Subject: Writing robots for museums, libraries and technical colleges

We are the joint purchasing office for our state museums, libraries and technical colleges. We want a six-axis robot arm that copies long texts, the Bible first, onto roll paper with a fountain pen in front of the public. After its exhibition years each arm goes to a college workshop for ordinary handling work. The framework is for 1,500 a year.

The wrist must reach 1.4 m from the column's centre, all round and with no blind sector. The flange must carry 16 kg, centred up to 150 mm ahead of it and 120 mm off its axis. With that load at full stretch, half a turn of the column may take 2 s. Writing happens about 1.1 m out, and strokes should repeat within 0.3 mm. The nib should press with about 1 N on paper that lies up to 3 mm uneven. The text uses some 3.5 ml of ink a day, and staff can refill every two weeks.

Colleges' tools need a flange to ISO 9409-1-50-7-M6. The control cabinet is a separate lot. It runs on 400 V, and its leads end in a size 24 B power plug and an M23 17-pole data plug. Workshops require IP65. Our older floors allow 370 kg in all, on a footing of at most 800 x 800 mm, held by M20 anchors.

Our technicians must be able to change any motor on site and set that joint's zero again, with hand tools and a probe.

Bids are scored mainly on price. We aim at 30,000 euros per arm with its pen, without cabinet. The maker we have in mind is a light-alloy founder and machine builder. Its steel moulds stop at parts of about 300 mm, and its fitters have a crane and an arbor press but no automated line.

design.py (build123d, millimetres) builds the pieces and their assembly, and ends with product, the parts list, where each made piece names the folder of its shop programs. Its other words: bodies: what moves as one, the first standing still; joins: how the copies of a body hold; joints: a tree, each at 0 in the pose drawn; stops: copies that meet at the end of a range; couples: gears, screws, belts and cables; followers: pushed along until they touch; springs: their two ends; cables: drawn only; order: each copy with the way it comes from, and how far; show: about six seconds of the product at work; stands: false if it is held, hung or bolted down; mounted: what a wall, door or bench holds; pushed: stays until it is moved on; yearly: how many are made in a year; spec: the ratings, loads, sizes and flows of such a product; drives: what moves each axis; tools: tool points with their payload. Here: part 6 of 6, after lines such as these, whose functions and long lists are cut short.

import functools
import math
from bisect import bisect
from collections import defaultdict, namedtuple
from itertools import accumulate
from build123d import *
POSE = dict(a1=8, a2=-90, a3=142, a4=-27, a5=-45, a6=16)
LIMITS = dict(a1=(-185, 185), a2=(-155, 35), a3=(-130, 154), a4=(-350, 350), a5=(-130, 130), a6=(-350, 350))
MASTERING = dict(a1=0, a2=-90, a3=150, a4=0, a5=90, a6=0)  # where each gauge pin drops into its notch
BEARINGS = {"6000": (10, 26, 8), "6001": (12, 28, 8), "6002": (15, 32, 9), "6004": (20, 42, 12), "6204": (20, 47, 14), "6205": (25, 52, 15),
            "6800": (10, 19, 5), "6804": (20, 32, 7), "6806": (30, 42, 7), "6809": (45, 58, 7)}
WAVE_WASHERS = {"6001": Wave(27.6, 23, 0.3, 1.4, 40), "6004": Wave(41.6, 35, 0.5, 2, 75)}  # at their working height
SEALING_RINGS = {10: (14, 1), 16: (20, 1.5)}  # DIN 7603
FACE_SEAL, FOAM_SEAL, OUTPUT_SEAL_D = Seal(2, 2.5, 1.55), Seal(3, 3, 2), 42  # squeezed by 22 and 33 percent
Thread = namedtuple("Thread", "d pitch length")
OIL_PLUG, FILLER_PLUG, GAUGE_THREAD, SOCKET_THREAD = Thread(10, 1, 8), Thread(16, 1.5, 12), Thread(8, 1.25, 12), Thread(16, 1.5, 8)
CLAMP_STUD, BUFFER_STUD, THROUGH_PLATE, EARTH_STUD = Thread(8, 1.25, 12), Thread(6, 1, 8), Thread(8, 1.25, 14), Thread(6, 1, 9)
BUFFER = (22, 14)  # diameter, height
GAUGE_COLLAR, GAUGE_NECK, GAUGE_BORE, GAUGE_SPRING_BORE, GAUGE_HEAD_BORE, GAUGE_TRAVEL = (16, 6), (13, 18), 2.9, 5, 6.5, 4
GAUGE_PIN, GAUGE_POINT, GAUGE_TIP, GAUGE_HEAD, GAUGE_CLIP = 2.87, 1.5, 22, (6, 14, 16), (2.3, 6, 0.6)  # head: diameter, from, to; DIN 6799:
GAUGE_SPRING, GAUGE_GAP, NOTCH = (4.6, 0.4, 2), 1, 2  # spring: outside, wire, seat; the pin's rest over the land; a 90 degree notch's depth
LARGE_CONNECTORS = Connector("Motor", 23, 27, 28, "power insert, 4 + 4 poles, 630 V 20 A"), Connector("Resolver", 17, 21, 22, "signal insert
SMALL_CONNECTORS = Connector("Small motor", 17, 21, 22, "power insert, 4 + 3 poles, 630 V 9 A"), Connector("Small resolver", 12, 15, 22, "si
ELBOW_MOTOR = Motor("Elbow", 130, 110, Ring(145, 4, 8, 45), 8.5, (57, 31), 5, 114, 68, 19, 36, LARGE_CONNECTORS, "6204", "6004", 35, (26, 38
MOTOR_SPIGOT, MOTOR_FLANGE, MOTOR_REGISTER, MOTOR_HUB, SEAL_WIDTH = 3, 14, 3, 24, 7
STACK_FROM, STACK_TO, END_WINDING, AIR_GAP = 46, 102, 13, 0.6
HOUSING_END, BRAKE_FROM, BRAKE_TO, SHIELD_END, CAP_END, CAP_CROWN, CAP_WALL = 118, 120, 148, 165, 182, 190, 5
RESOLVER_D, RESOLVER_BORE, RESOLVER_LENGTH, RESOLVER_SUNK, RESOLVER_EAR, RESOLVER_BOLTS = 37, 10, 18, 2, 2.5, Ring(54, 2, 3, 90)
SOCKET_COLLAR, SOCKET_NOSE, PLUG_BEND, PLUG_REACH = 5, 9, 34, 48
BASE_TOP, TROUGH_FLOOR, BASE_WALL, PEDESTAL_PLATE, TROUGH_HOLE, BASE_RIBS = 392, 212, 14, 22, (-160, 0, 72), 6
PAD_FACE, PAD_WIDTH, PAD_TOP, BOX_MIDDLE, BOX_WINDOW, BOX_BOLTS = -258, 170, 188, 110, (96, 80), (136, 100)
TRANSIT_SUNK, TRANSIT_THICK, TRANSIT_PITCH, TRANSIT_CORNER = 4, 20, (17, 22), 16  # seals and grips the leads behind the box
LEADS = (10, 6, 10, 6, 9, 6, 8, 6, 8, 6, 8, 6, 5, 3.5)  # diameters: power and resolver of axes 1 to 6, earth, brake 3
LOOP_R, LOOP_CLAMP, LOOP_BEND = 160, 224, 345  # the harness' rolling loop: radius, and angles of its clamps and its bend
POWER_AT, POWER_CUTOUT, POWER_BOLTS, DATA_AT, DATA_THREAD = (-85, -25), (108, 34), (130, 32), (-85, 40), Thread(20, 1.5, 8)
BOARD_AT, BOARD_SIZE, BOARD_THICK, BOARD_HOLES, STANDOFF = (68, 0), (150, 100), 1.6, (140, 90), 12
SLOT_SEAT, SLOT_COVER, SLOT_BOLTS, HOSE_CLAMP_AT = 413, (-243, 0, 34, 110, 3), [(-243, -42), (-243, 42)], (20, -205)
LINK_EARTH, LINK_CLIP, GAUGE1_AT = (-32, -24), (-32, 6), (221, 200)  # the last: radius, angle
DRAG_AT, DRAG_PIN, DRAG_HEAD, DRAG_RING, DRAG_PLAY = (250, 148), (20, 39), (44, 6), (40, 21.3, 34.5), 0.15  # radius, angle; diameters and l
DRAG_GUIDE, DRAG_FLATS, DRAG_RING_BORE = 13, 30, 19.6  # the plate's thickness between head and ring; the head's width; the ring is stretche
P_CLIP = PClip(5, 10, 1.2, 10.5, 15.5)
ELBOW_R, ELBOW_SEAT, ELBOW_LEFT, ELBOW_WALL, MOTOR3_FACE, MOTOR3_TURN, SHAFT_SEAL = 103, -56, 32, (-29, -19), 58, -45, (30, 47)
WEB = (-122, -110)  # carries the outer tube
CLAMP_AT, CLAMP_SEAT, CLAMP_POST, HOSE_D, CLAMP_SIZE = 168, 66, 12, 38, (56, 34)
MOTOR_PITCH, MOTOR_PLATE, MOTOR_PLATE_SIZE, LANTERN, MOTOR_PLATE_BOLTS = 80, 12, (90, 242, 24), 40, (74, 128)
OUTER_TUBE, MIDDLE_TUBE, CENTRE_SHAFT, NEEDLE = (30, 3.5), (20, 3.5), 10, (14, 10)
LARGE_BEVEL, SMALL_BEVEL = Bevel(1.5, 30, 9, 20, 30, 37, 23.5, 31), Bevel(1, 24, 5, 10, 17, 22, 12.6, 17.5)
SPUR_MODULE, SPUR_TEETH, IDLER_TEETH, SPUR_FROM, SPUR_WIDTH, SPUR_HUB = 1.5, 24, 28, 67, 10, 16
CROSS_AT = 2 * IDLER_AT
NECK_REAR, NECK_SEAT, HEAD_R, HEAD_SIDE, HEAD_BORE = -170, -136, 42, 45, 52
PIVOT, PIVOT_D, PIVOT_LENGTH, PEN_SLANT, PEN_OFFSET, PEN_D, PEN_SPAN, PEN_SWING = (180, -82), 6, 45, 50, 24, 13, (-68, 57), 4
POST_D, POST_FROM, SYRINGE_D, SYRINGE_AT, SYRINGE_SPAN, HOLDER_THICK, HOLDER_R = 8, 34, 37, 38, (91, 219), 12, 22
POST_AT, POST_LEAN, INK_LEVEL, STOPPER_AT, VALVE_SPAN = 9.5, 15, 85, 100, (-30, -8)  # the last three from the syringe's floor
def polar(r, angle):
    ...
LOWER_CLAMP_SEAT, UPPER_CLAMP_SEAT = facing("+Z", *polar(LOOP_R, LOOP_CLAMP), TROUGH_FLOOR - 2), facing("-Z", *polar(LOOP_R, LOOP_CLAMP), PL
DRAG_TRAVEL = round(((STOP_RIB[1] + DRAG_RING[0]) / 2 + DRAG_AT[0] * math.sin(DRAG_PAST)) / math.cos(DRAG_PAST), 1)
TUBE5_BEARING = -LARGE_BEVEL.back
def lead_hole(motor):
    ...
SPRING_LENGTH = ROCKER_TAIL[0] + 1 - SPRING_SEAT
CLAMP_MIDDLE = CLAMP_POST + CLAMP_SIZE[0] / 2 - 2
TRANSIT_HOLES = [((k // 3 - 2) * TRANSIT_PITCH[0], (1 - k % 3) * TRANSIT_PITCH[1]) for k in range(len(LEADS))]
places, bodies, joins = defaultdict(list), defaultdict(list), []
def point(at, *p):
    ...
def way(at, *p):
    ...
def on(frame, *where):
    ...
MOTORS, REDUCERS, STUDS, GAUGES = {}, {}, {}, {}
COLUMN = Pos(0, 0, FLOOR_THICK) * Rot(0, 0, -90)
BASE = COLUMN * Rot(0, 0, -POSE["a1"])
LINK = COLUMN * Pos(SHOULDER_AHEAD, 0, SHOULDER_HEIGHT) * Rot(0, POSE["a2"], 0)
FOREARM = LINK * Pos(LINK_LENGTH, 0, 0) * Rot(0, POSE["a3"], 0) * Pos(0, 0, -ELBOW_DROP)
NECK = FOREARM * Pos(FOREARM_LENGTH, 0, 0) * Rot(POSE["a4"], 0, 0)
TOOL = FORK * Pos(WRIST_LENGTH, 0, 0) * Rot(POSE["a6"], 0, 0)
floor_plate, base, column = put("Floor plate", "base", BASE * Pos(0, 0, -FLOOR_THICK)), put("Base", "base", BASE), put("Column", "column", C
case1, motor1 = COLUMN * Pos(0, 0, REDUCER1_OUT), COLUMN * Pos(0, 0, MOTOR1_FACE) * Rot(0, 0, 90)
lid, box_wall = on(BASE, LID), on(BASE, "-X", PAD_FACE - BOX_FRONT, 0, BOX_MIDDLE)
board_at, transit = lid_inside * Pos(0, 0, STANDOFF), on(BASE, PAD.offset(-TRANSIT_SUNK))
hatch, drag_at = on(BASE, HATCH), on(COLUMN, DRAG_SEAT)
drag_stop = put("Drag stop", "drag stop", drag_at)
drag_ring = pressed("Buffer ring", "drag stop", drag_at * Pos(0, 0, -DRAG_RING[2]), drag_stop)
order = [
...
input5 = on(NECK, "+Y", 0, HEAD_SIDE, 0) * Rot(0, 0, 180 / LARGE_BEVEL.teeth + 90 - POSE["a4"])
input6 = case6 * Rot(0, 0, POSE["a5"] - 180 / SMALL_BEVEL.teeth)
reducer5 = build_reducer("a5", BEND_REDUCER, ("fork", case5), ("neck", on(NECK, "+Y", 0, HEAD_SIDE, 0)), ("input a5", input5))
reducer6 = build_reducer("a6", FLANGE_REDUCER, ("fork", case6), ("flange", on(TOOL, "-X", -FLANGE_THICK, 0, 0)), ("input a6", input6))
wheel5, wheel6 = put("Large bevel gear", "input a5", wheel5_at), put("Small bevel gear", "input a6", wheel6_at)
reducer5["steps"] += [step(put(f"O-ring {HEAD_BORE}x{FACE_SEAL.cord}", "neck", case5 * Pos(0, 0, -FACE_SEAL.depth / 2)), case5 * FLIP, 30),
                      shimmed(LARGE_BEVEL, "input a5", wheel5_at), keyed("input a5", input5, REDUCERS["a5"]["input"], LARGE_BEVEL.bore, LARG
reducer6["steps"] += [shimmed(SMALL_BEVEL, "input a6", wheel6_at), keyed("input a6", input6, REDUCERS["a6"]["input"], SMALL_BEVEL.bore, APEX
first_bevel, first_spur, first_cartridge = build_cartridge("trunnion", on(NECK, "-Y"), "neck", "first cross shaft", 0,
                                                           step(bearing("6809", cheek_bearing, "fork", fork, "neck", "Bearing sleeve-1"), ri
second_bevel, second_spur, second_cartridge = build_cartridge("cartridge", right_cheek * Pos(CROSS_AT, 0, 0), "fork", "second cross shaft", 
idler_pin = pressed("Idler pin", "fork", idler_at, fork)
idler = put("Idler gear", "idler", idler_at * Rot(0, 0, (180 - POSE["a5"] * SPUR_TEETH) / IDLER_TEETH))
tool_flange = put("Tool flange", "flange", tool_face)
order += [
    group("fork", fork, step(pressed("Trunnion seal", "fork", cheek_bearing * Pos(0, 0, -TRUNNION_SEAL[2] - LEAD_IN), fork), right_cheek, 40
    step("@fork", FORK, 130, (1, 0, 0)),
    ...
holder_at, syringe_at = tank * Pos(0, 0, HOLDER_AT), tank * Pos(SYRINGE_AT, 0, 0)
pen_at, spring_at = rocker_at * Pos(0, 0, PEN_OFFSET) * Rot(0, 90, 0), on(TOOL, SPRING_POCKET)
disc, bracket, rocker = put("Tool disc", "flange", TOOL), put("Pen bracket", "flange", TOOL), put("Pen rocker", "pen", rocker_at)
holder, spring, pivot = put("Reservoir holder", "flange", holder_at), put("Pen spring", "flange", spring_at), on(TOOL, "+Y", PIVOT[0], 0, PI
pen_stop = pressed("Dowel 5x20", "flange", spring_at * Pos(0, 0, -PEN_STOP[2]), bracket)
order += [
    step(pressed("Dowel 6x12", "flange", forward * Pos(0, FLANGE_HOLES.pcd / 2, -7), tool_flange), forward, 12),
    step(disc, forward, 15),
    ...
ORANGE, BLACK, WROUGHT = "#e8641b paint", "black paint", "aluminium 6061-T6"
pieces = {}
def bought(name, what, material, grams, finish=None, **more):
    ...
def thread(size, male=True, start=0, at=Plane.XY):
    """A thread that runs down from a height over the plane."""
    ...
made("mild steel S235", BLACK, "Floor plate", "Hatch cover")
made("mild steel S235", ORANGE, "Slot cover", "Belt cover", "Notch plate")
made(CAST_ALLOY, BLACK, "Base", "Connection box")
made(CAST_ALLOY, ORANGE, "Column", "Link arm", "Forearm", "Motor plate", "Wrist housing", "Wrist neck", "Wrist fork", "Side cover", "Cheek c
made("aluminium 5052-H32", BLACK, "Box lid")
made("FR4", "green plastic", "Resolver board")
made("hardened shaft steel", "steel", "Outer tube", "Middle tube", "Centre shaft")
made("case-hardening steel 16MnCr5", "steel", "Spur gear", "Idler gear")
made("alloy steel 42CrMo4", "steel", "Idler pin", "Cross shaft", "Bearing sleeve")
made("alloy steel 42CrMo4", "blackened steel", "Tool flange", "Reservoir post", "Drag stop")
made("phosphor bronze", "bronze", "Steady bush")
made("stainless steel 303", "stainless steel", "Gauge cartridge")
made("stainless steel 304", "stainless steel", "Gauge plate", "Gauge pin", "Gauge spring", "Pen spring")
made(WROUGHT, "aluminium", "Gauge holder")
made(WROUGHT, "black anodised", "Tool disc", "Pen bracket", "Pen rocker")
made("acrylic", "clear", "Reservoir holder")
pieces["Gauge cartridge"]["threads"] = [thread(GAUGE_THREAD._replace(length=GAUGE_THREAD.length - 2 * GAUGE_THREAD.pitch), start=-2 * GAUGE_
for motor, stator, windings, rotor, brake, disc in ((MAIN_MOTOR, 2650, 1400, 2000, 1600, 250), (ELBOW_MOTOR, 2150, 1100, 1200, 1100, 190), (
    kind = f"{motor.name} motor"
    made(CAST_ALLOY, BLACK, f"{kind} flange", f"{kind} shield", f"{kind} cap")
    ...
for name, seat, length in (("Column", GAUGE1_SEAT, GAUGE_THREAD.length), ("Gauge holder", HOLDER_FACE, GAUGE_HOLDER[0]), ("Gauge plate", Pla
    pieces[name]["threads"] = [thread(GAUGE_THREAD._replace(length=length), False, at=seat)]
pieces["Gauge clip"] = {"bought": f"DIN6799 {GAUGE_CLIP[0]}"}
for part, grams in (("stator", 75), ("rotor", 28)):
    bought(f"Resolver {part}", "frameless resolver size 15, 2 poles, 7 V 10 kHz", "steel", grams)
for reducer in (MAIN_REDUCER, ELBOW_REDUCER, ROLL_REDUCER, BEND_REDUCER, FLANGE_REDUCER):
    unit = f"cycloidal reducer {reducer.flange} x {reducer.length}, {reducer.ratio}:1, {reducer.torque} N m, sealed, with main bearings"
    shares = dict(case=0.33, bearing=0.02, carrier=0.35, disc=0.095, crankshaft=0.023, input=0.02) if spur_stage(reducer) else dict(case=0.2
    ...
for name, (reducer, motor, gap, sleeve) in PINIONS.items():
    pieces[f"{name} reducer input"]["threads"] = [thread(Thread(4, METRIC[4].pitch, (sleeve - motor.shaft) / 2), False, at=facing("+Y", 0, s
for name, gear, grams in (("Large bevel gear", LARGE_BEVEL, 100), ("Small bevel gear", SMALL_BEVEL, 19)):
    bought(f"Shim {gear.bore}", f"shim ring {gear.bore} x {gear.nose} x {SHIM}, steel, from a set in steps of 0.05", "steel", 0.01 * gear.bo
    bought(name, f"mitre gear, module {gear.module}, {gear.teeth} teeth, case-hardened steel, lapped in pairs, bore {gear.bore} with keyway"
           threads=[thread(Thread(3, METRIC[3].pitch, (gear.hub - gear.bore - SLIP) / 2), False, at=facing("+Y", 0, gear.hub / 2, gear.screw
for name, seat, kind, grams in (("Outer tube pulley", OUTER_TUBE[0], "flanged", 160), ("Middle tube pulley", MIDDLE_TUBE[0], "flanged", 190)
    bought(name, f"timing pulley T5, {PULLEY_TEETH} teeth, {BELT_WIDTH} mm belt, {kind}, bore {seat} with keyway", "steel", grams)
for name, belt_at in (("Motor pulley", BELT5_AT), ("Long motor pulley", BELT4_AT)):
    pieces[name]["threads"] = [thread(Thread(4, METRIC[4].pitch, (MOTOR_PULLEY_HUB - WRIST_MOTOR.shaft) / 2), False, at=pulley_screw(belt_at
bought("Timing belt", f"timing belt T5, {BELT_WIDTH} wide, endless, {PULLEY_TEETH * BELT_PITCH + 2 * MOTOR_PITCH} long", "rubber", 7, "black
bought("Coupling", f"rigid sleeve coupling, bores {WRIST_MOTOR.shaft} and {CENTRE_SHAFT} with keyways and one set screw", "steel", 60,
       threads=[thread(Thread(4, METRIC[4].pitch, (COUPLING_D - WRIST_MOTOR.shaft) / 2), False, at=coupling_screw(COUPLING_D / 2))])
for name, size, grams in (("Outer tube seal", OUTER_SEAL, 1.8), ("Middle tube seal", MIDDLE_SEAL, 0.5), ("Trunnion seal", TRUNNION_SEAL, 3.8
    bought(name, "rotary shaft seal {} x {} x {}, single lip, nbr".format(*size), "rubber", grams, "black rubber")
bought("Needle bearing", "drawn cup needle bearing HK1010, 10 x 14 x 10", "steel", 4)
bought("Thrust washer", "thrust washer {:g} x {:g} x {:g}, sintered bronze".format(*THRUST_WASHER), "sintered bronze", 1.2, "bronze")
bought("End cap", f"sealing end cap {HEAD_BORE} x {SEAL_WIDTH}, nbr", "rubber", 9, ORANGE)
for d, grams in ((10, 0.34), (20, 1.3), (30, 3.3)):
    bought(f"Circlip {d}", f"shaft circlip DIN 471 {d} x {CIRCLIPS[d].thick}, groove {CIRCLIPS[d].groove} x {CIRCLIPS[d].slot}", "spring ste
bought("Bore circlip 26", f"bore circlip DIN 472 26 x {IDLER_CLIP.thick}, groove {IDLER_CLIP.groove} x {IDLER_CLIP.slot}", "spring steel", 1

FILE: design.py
for number, wave in WAVE_WASHERS.items():
    bought(f"Wave washer {number}", f"wave spring washer for bearing {number}, {wave.outside} x {wave.bore} x {wave.sheet}, {wave.newtons} N", "spring steel", 0.0062 * (wave.outside ** 2 - wave.bore ** 2) * wave.sheet, "steel", flexible=True)
for d, (outside, thick) in SEALING_RINGS.items():
    bought(f"Sealing ring M{d}", f"flat sealing ring DIN 7603 {d} x {outside} x {thick}, copper, for M{d}", "copper", 0.007 * (outside ** 2 - d ** 2) * thick)
for name, grams in (("Lid seal", 3), ("Box seal", 2)):
    bought(name, f"closed-cell epdm foam cord {FOAM_SEAL.cord} mm, joined to a ring", "foam", grams, "black rubber")
bought("Side cover seal", f"round nbr cord {FACE_SEAL.cord} mm, joined to a ring", "rubber", 1.5, "black rubber")
bought("Cable transit", f"split cable transit block {BOX_WINDOW[0]} x {BOX_WINDOW[1]}, epdm, grommet and strain relief for {len(LEADS)} cables", "rubber", 160, "black rubber")
for name, size, grams, finish in (("Oil plug", OIL_PLUG, 8, "zinc steel"), ("Painted oil plug", OIL_PLUG, 8, ORANGE), ("Filler plug", FILLER_PLUG, 18, "blackened steel")):
    bought(name, f"screw plug DIN908 M{size.d}x{size.pitch}, steel, hexagon socket", "steel", grams, finish, threads=[thread(size)])
bought("Stop buffer", f"polyurethane stop buffer {BUFFER[0]} x {BUFFER[1]} on a steel plate, stud M6", "steel", 14, "black plastic", threads=[thread(BUFFER_STUD)])
bought("Buffer ring", f"polyurethane buffer ring {DRAG_RING[0]} x {DRAG_RING_BORE} x {DRAG_RING[1]}, 90 Shore A", "TPU", 20, "black plastic")
for name, grams, more in (("Hose clamp", 44, {"threads": [thread(CLAMP_STUD)]}), ("Hose clamp cap", 16, {})):
    bought(name, "split conduit holder for 38 mm corrugated hose, with snap cap, on a post with stud M8", "PA6", grams, "black plastic", **more)
bought("Grommet", f"open cable grommet for a hole of {TROUGH_HOLE[2]}, epdm", "rubber", 18, "black rubber")
bought("Cable clip", f"nylon P-clip {P_CLIP.d} mm, {P_CLIP.width} wide, M4, black", "PA6", 0.6, "black plastic")
bought("Earth tag", "bare ring terminal 4 mm2, M6", "copper", 1.5, "tin")
bought("Standoff", f"hexagon standoff M3 x {STANDOFF}, female-female, brass", "brass", 2, threads=[thread(Thread(3, 0.5, STANDOFF), False, STANDOFF)])
bought("Power socket", "heavy-duty bulkhead connector size 24 B, 6 x 3 poles 500 V 16 A, 12 poles 24 V and earth", "aluminium", 330, "grey paint")
bought("Data socket", "circular panel socket M23, 17 poles, keyed", "brass", 55, "nickel", threads=[thread(DATA_THREAD)])
for connector in (*LARGE_CONNECTORS, *SMALL_CONNECTORS):
    nose, kind = Thread(connector.size, 1, SOCKET_NOSE), f"M{connector.size}, keyed, {connector.insert}"
    bought(f"{connector.name} socket", f"circular motor socket {kind}", "zinc", 1.3 * connector.size, "nickel", threads=[thread(SOCKET_THREAD), thread(nose, start=SOCKET_COLLAR + SOCKET_NOSE)])
    bought(f"{connector.name} plug", f"angled circular cable plug {kind}", "zinc", 0.17 * connector.nut ** 2, "nickel", threads=[thread(nose, False, SOCKET_COLLAR + SOCKET_NOSE)])
bought("Pen", "calligraphy fountain pen with hose nipple", "ABS", 14, "black plastic")
bought("Nib", "calligraphy fountain pen with hose nipple", "stainless steel", 1)
bought("Syringe", "syringe barrel 100 ml", "PP", 25, "clear")
bought("Syringe stopper", "vented stopper for a syringe barrel 100 ml, with membrane, silicone", "silicone", 6, "clear")
bought("Ink valve", "in-line Luer needle valve with a friction-held setting ring, shuts off, meters from 0.05 ml/h", "PP", 3, "clear")
bought("Ink", "writing ink 80 ml", "ink", 80, "#151a2b plastic", prop=True)

STANDARDS = {"Dowel": "ISO2338", "O-ring": "ORING", "Tie rod": "ROD", "Nut": "ISO4032", "Bright nut": "ISO4032", "Washer": "ISO7089", "Nylon washer": "NYLON"}
for name in [name for name in places if name not in pieces]:
    kind, size = name.rsplit(" ", 1) if " " in name else (name, "")
    if kind.lower().endswith("screw"):
        pieces[name] = {"bought": f"{'ISO4026' if kind == 'Set screw' else 'ISO4762'} {size}", "finish": {"Painted screw": ORANGE, "Bright screw": "stainless steel"}.get(kind, "zinc flake steel" if size[:3] in ("M10", "M8x") else "blackened steel")}
    elif kind in STANDARDS:
        pieces[name] = {"bought": f"{STANDARDS[kind]} {size}", **({"finish": "blackened steel"} if kind in ("Tie rod", "Nut") else {})}
    elif kind == "Key":
        bought(name, f"parallel key DIN6885 A {size.replace('x', ' x ')}, steel C45", "steel", 0.0073 * math.prod(map(int, size.split("x"))))
    elif kind == "Shaft seal":
        bought(name, f"rotary shaft seal {size.replace('x', ' x ')} x {SEAL_WIDTH}, type A, nbr", "rubber", 8, "black rubber")
    elif size == "ring":
        number = name.split()[1]
        d, outside, width = BEARINGS[number]
        pieces[name] = {"bought": f"BEARING {number}"}
        if d > 25:
            bought(name, f"thin section bearing {d} x {outside} x {width}, radial", "steel", d * (0.6 if "outer" in name else 0.3))

# ---------------------------------------------------------------- joints and gearing
X, Y, Z = (1, 0, 0), (0, 1, 0), (0, 0, 1)


def hinge(name, fixed, moving, at, axis=Z, **more):
    return {"name": name, "type": "hinge", "on": fixed, "moves": moving, "at": point(at, 0, 0, 0), "axis": way(at, *axis), **more}


def mesh(follower, driver, ratio, *between, **more):
    return {"follows": follower, "drive": driver, "ratio": ratio, "between": list(between), **more}


AXES = dict(a1=("base", "column", case1, Z), a2=("column", "link arm", case2, Z), a3=("link arm", "forearm", case3, Z),
            a4=("forearm", "neck", case4, (0, 0, -1)), a5=("neck", "fork", NECK, Y), a6=("fork", "flange", case6, (0, 0, -1)))
SPEEDS = dict(a1=156, a2=156, a3=156, a4=330, a5=330, a6=615)
PEAKS = dict(a1=2200, a2=2200, a3=1200, a4=240, a5=140, a6=80)  # N m
EFFICIENCIES = dict(a1=0.85, a2=0.85, a3=0.85, a4=0.82, a5=0.8, a6=0.77)  # of the reducer with the belts and gears before it
# The controller keeps the ranges; on axes 1 to 3 buffers back it
GAUGE_DROP = GAUGE_GAP + NOTCH - GAUGE_POINT / 2
joints = [
    *(hinge(axis, *AXES[axis], range=[end - POSE[axis] for end in LIMITS[axis]]) for axis in AXES),
    *(hinge(f"rotor {axis}", unit["body"], f"rotor {axis}", unit["at"] * Pos(0, 0, MOTOR_HUB)) for axis, unit in MOTORS.items() if axis != "a6"),
    hinge("rotor a6", "neck", "rotor a6", on(NECK, "-X", -SMALL_BEVEL.back - NEEDLE[1] / 2, 0, 0)),
    hinge("tube a4", "forearm", "tube a4", TUBES * Pos(0, 0, WEB[0])),
    hinge("tube a5", "neck", "tube a5", on(NECK, "+X", TUBE5_BEARING, 0, 0)),
    hinge("input a5", "neck", "input a5", input5),
    hinge("first cross shaft", "neck", "first cross shaft", on(NECK, "-Y", 0, -HEAD_SIDE, 0)),
    hinge("idler", "fork", "idler", idler_at * Pos(0, 0, SPUR_FROM)),
    hinge("second cross shaft", "fork", "second cross shaft", right_cheek * Pos(CROSS_AT, 0, HEAD_SIDE)),
    hinge("input a6", "fork", "input a6", input6),
    hinge("pen", "flange", "pen", pivot, (0, 0, -1), range=[0, PEN_SWING]),
    hinge("drag stop", "column", "drag stop", drag_at, Y, type="slide", range=[-DRAG_TRAVEL, DRAG_TRAVEL])]
stops = [{"joint": "pen", "at": 0, "between": [rocker, bracket]}, {"joint": "pen", "at": PEN_SWING, "between": [rocker, pen_stop]},
         *({"joint": "drag stop", "at": end, "between": [drag_stop, column]} for end in (-DRAG_TRAVEL, DRAG_TRAVEL))]
springs = [{"copy": spring, "from": ["flange", point(spring_at, 0, 0, 0)], "to": ["pen", point(spring_at, 0, 0, SPRING_LENGTH)]}]
for axis, unit in GAUGES.items():  # away from its notch, the pin of axis 5 has nothing under it
    name, free = f"gauge {axis}", axis == "a5"
    end = GAUGE_TRAVEL if free else GAUGE_DROP
    joints.append(hinge(name, unit["body"], name, unit["at"], (0, 0, -1), type="slide", range=[0, end], **({} if free else {"after": {axis: MASTERING[axis] - POSE[axis]}})))
    stops += [{"joint": name, "at": 0, "between": [unit["clip"], unit["cartridge"]]}, {"joint": name, "at": end, "between": [unit["pin"], unit["cartridge" if free else "marked"]]}]
    springs.append({"copy": unit["spring"], "from": [unit["body"], point(unit["at"], 0, 0, GAUGE_SPRING[2])], "to": [name, point(unit["at"], 0, 0, GAUGE_HEAD[1])]})
couples = [
    *(mesh(follower, axis, sense * unit["reducer"].ratio, unit["input"], unit["driven"], unit=True)
      for axis, follower, sense in (("a1", "rotor a1", -1), ("a2", "rotor a2", 1), ("a3", "rotor a3", -1), ("a4", "tube a4", -1), ("a5", "input a5", 1), ("a6", "input a6", 1)) for unit in [REDUCERS[axis]]),
    *({"follows": f"rotor {axis}", "drive": f"tube {axis}", "between": [stage["pulley"], stage["wheel"]], "belt": stage["belt"]} for axis, stage in BELTS.items()),
    mesh("tube a5", "input a5", 1, bevel5, wheel5),
    mesh("second cross shaft", "input a6", 1, second_bevel, wheel6),
    mesh("idler", "second cross shaft", -SPUR_TEETH / IDLER_TEETH, idler, second_spur),
    mesh("first cross shaft", "idler", -IDLER_TEETH / SPUR_TEETH, first_spur, idler),
    mesh("rotor a6", "first cross shaft", -1, bevel6, first_bevel)]
drives = [{"joint": axis, "by": [unit["stator"], unit["rotor"]], "rated": round(unit["motor"].torque * REDUCERS[axis]["reducer"].ratio * EFFICIENCIES[axis]), "peak": PEAKS[axis], "speed": SPEEDS[axis], "brake": True,
           **({"with": "a4"} if axis in ("a5", "a6") else {})} for axis, unit in MOTORS.items()]

# ---------------------------------------------------------------- harness
BOARD_PLUGS = dict(zip(AXES, ((x, y) for y in (-24, 24) for x in (-10, 20, 50))))  # where each resolver's lead meets the board
BOARD_INLET = (-56, 0)


def via(body, frame, *at, heading=None, side=None):
    """A point on a cable's way. A bundle keeps its first core toward side."""
    return body, Vector(point(frame, *at)), heading and Vector(way(frame, *heading)).normalized(), side and Vector(way(frame, *side))


def headed(route):
    chords = [(b[1] - a[1]).normalized() for a, b in zip(route, route[1:])]
    return [(body, p, heading or (before + after).normalized(), side) for (body, p, heading, side), before, after in zip(route, chords[:1] + chords, chords + chords[-1:])]


def core(route, u, v):
    """The way of one core that lies at (u, v) in a bundle."""
    points, across = [], None
    for body, p, heading, side in headed(route):
        across = side or across
        across = (across - heading * across.dot(heading)).normalized()
        points.append((body, p + across * u + heading.cross(across) * v, heading, None))
    return points


def cable(d, route, finish="black rubber"):
    return {"d": d, "finish": finish, "through": [[body, [round(v, 2) for v in p], [round(v, 4) for v in heading]] for body, p, heading, _ in headed(route)]}


def plugged(axis, k):
    return via(MOTORS[axis]["body"], MOTORS[axis]["plugs"][k], PLUG_REACH, 0, PLUG_BEND, heading=(-1, 0, 0))

def in_loop(body, frame, angle, z, rising=0, back=False):
    """A point of the rolling loop, which runs counter-clockwise on the trough's floor and back under the column."""
    return via(body, frame, *polar(LOOP_R, angle), z, heading=(*polar(1 - rising, angle + (-90 if back else 90)), rising), side=(*polar(1, angle), 0))


# From the box into the base, where a rolling loop between two clamps lets axis 1 turn, and up through the column's slot.
HOSE_HEIGHT, LOOP_LOW, LOOP_HIGH = SLOT_SEAT + CLAMP_MIDDLE, LOWER_CLAMP_SEAT.origin.Z + CLAMP_MIDDLE, UPPER_CLAMP_SEAT.origin.Z - CLAMP_MIDDLE
base_way = [via("base", BASE, TROUGH_HOLE[0], 2, TROUGH_FLOOR - 12, heading=(0.1, -0.2, 1), side=(-1, 0, 0)),
            *(in_loop("base", BASE, angle, LOOP_LOW) for angle in (LOOP_CLAMP - 7, LOOP_CLAMP + 7, LOOP_CLAMP + 40, LOOP_BEND - 50, LOOP_BEND - 20)),
            in_loop("base", BASE, LOOP_BEND, (LOOP_LOW + LOOP_HIGH) / 2, rising=1),
            *(in_loop("column", COLUMN, angle, LOOP_HIGH, back=True) for angle in (LOOP_BEND - POSE["a1"] - 20, LOOP_CLAMP + 60, LOOP_CLAMP + 32, LOOP_CLAMP + 7, LOOP_CLAMP - 7)),
            via("column", COLUMN, -166, -52, LOOP_HIGH, heading=(-0.5, 1, 0.15), side=(-1, -0.4, 0)), via("column", COLUMN, -193, 6, 407, heading=(-0.1, 0.25, 1), side=(-1, 0, 0))]
# Where each of the leads lies in the loop: nine round four round one
IN_LOOP = [*(polar(14, 40 * k) for k in range(7)), polar(5, 0), polar(14, 280), polar(5, 90), polar(14, 320), polar(5, 180), polar(5, 270), (0, 0)]
# A slit, corrugated hose runs from clamp to clamp through the link arm, with a free bow at each of its joints.
ELBOW_BOW = [(671, -176, -11), (704, -191, -42), (717, -204, -86), (708, -204, -133), (684, -186, -171), (653, -155, -188), (622, -119, -182), (599, -80, -166)]
hose_way = [via("column", COLUMN, HOSE_CLAMP_AT[0] - CLAMP_SIZE[1] / 2, HOSE_CLAMP_AT[1], HOSE_HEIGHT, heading=X), via("column", COLUMN, HOSE_CLAMP_AT[0] + 40, HOSE_CLAMP_AT[1], HOSE_HEIGHT, heading=X),
            via("column", COLUMN, 220, -198, 490), via("link arm", LINK, -50, -190, -15, heading=(1, 0.2, 0.1)),
            *(via("link arm", clamp, 0, y, CLAMP_MIDDLE, heading=Y) for clamp in link_clamps for y in (-CLAMP_SIZE[1] / 2, CLAMP_SIZE[1] / 2)),
            *(via("link arm", LINK, *p) for p in ELBOW_BOW[:-2]), *(via("forearm", LINK, *p) for p in ELBOW_BOW[-2:]),
            via("forearm", FOREARM, CLAMP_AT, -CLAMP_SIZE[1], CLAMP_SEAT + CLAMP_MIDDLE, heading=Y), via("forearm", FOREARM, CLAMP_AT, CLAMP_SIZE[1] / 2, CLAMP_SEAT + CLAMP_MIDDLE, heading=Y)]
arm_way = [via("column", COLUMN, -194, -36, 486, side=(-1, 0, 0)), via("column", COLUMN, -150, -140, 480), via("column", COLUMN, -75, -198, HOSE_HEIGHT + 6, side=(0, -1, 0)), *hose_way]
over_elbow = [via("forearm", FOREARM, 140, 58, 106), via("forearm", FOREARM, 80, 64, 126), via("forearm", FOREARM, 15, 64, 148), via("forearm", FOREARM, -50, 64, 130), via("forearm", FOREARM, -100, 66, 98)]
branches = {
    "a1": [[via("column", COLUMN, -192, 22 + y / 3, 455), via("column", COLUMN, -150, 8 + 0.8 * y, 494)] for y in (-20, 20)],
    "a2": [[via("column", COLUMN, -185, 75 + k, 520), via("column", COLUMN, -100, 150 + k, 590), via("column", COLUMN, 30, 185 + k, 600), via("column", COLUMN, 140 - k, 186 + k / 2, 575), via("column", COLUMN, 185 - k, 232 + k, 545 - k / 2), via("column", COLUMN, 168 - k, 276 + k, 580 + k)] for k in (12, 0)][::-1],
    "a3": [[via("forearm", FOREARM, -160, 76 + k, 66), via("forearm", FOREARM, -186, 100 + k * 3, 20), via("forearm", FOREARM, -150, MOTOR3_FACE + z + 4, 14)] for k, (_, z) in zip((0, 14, 17), [*ELBOW_MOTOR.sockets, ELBOW_MOTOR.sockets[1]])],
    **{axis: [[via("forearm", FOREARM, -185 - 10 * k, 66 + 12 * k, 0.62 * (z + side) + 28)] for k, side in enumerate((-13, 13))] for axis, z in (("a4", -MOTOR_PITCH), ("a6", 0), ("a5", MOTOR_PITCH))}}


def inner_leads(unit):
    """From a motor's two sockets to its windings, brake, resolver and thermistor."""
    motor, (power, signal) = unit["motor"], unit["motor"].sockets

    def at(*p, **more):
        return via(unit["body"], unit["at"], *p, **more)

    def wall(x, z, r):
        return at(x, math.sqrt(r * r - x * x), z)

    def socket(x, z, aside=0):
        return at(x + aside, motor.square / 2 - 1.5 - SOCKET_THREAD.length, z, heading=(0, -1, 0))

    gap, coils, behind = motor.brake / 2 + 1.8, motor.stator / 2 - 4.5, power[1] > HOUSING_END
    phases = [socket(*power), wall(power[0], power[1] - 8, gap), wall(power[0], STACK_TO + END_WINDING - 1, coils - 2)] if behind else [socket(*power), wall(*power, coils - 3)]
    x, z = power if behind else signal
    hole = lead_hole(motor)
    resolver = [socket(*signal), wall(signal[0], signal[1] + 6, gap), at(*hole, BRAKE_TO, heading=Z), at(*hole, SHIELD_END + 1, heading=Z), at(*polar(RESOLVER_D / 2, 50), SHIELD_END + 8, heading=(-1, -1, 0))]
    thermistor = [socket(*signal, -2), wall(signal[0] - 2, signal[1] - 8, gap), wall(signal[0] - 2, STACK_TO + END_WINDING - 1, coils - 2)]
    brake = [cable(1.5, [socket(x, z + 3, aside), wall(x + aside, z + 3, motor.brake / 2)]) for aside in (1, 3)]
    return [cable(3, phases), *brake, cable(2, resolver), cable(1.5, thermistor)]


def through_base(k, source):
    """One of the leads, from its source in the box through the transit and the loop to the column's slot."""
    return [source, *(via("base", transit, *TRANSIT_HOLES[k], z, heading=(0, 0, -1)) for z in (20, -TRANSIT_THICK)), *core(base_way, *IN_LOOP[k])]


def pin(x):
    return via("base", lid, POWER_AT[0] + x, POWER_AT[1], -16, heading=(0, 0, -1))


def tag(name, leaving=False):
    ends = [via(*STUDS[name], 34, 0, 17), via(*STUDS[name], 7.5, 0, 3, heading=(1, 0, 0.7) if leaving else (-1, 0, -0.7))]
    return ends[::-1] if leaving else ends


# Supply, all from the cabinet, which holds the fuses, the six drives, the brake outputs, the contactors and the two-channel stop circuit:
#   600 V DC link: a drive for each motor -> power socket -> that motor's power lead (axes 1 and 2: 4 x 2.5 mm2, 16 A peak; 3: 4 x 1.5, 12 A; 4 to 6: 4 x 1, 4 A)
#   24 V, 5 A for the brakes: a pair in each power lead, 1 A at axes 1 to 3 and 0.5 A at 4 to 6; axis 3 has a brake lead of its own, to its rear plug.
#       The stop button drops this rail and the drives' contactors
#   24 V, 0.3 A for the resolver board -> data socket, which also carries its RS-485 line; the board makes 5 V and 3.3 V
#   each resolver and winding thermistor -> its own 8-core lead -> its plug on the board
#   earth: power socket -> studs in the box and on the column, and from two more on the column to those on the link arm and the forearm, one lead to a tag; each motor by its power lead
EARTH_LEAD, BRAKE_LEAD, GREEN_YELLOW = len(LEADS) - 2, len(LEADS) - 1, "#b7c41e plastic"
cables = [cable(HOSE_D, hose_way, "black plastic")]
for n, axis in enumerate(AXES):
    for k, source in enumerate((pin(44 - 13 * n), via("base", board_at, *BOARD_PLUGS[axis], 12, heading=Z))):
        in_hose = core(arm_way + over_elbow, *polar(10.5, 45 * (2 * n + k))) if n > 1 else []
        cables.append(cable(LEADS[2 * n + k], [*through_base(2 * n + k, source), *in_hose, *branches[axis][k], plugged(axis, k)]))
    cables += inner_leads(MOTORS[axis])
cables += [
    cable(LEADS[BRAKE_LEAD], [*through_base(BRAKE_LEAD, pin(-32)), *core(arm_way + over_elbow, 2.8, 0), *branches["a3"][2], plugged("a3", 1)]),
    cable(LEADS[EARTH_LEAD], [pin(-47), *tag("base")], GREEN_YELLOW),
    cable(LEADS[EARTH_LEAD], [*through_base(EARTH_LEAD, pin(-40)), via("column", COLUMN, -206, -14, 446), via("column", COLUMN, -200, -46, 446), *tag("column")], GREEN_YELLOW),
    cable(8, [via("base", lid, *DATA_AT, -DATA_THREAD.length, heading=(0, 0, -1)), via("base", lid, DATA_AT[0] + 45, DATA_AT[1] / 2, -75), via("base", board_at, *BOARD_INLET, 12, heading=(0, 0, -1))]),
    cable(6, [via("flange", syringe_at, 0, 0, SYRINGE_SPAN[0] + VALVE_SPAN[0], heading=(0, 0, -1)), via("flange", TOOL, 56, 0, 34), via("flange", TOOL, 108, 0, 10), via("pen", pen_at, 0, 0, PEN_SPAN[0], heading=Z)])]  # ink
cables += [
    cable(LEADS[EARTH_LEAD], [*tag("to forearm", True), *core(arm_way[2:], -2.2, 2.6), via("forearm", FOREARM, 142, 40, 120), *tag("forearm")], GREEN_YELLOW),
    cable(LEADS[EARTH_LEAD], [*tag("to link arm", True), via("column", COLUMN, -112, -188, 448), *core(arm_way[2:], -2.2, -2.6)[:5], via("link arm", LINK, -8, -170, 22), via("link arm", lower_cup, LINK_CLIP[0], 38, 28, heading=(0, 0, -1)),
                              *(via("link arm", lower_cup * Pos(*LINK_CLIP), 0, y, P_CLIP.d / 2 + P_CLIP.band, heading=(0, -1, 0)) for y in (P_CLIP.width, -P_CLIP.width)), tag("link arm")[1]], GREEN_YELLOW)]

WRITING = [(-23.3, 2.2, -21.8, -42.5, -0.1, 36.9, 0, 0.9), (-23.3, 13.8, -16.6, -29.4, -7.8, 17.1, PEN_SWING, 0.5), (-20, 22.1, -28.9, -28.7, -3.7, 19.8, PEN_SWING, 0.45),
           (-15.4, 15.9, -19.6, -21.4, -3.1, 13.8, PEN_SWING, 0.4), (-8.2, 19, -24.2, -13.7, 1.3, 10.4, PEN_SWING, 0.4), (-9.6, 9.9, -11.4, -13.2, -2.1, 8.1, PEN_SWING, 0.45),
           (1.4, 9.1, -19.5, -4, 9.6, 6.5, 0, 0.45), (10, 19.3, -24.6, 12.4, 7.3, -6.4, PEN_SWING, 0.45), (11.8, 10.3, -11.9, 16.2, 3.9, -9.5, PEN_SWING, 0.45),
           (21.4, 13, -15.5, 30.7, 5.2, -18.9, PEN_SWING, 0.45), (21.4, 1.9, -20.4, 32.9, 21.1, -21.4, 0, 0.5), (0, 0, 0, 0, 0, 0, 0, 0.9)]

product = {
    "name": "Six-axis writing robot",
    "yearly": 1500,
    "pieces": pieces,
    "bodies": dict(bodies),
    "joins": joins,
    "joints": joints,
    "couples": couples,
    "drives": drives,
    "tools": [{"on": tool_flange, "at": point(TOOL, 0, 0, 0), "payload_kg": 16}],
    "stops": stops,
    "followers": [{"joint": "drag stop", "between": [drag_ring, base], "pushed": True}],
    "springs": springs,
    "cables": cables,
    "order": order,
    "show": [{"move": dict(zip([*AXES, "pen"], angles)), "seconds": seconds} for *angles, seconds in WRITING],
    "stands": False,
    "mounted": [floor_plate],
    "spec": {"grams": 332000, "volts": 400, "ip": 65, "mates": [[tool_flange, "PCD 50"]], "loads": [{"on": tool_flange, "newtons": 157, "way": [0, 0, -1], "at": point(TOOL, 0, 0, 0)}],
             "flows": [{"of": "ink", "bar": 0.03, "in": point(syringe_at, 0, 0, SYRINGE_SPAN[0] - 4), "out": point(pen_at, 0, 0, PEN_SPAN[1] - 20), "bore": 2}]},
}
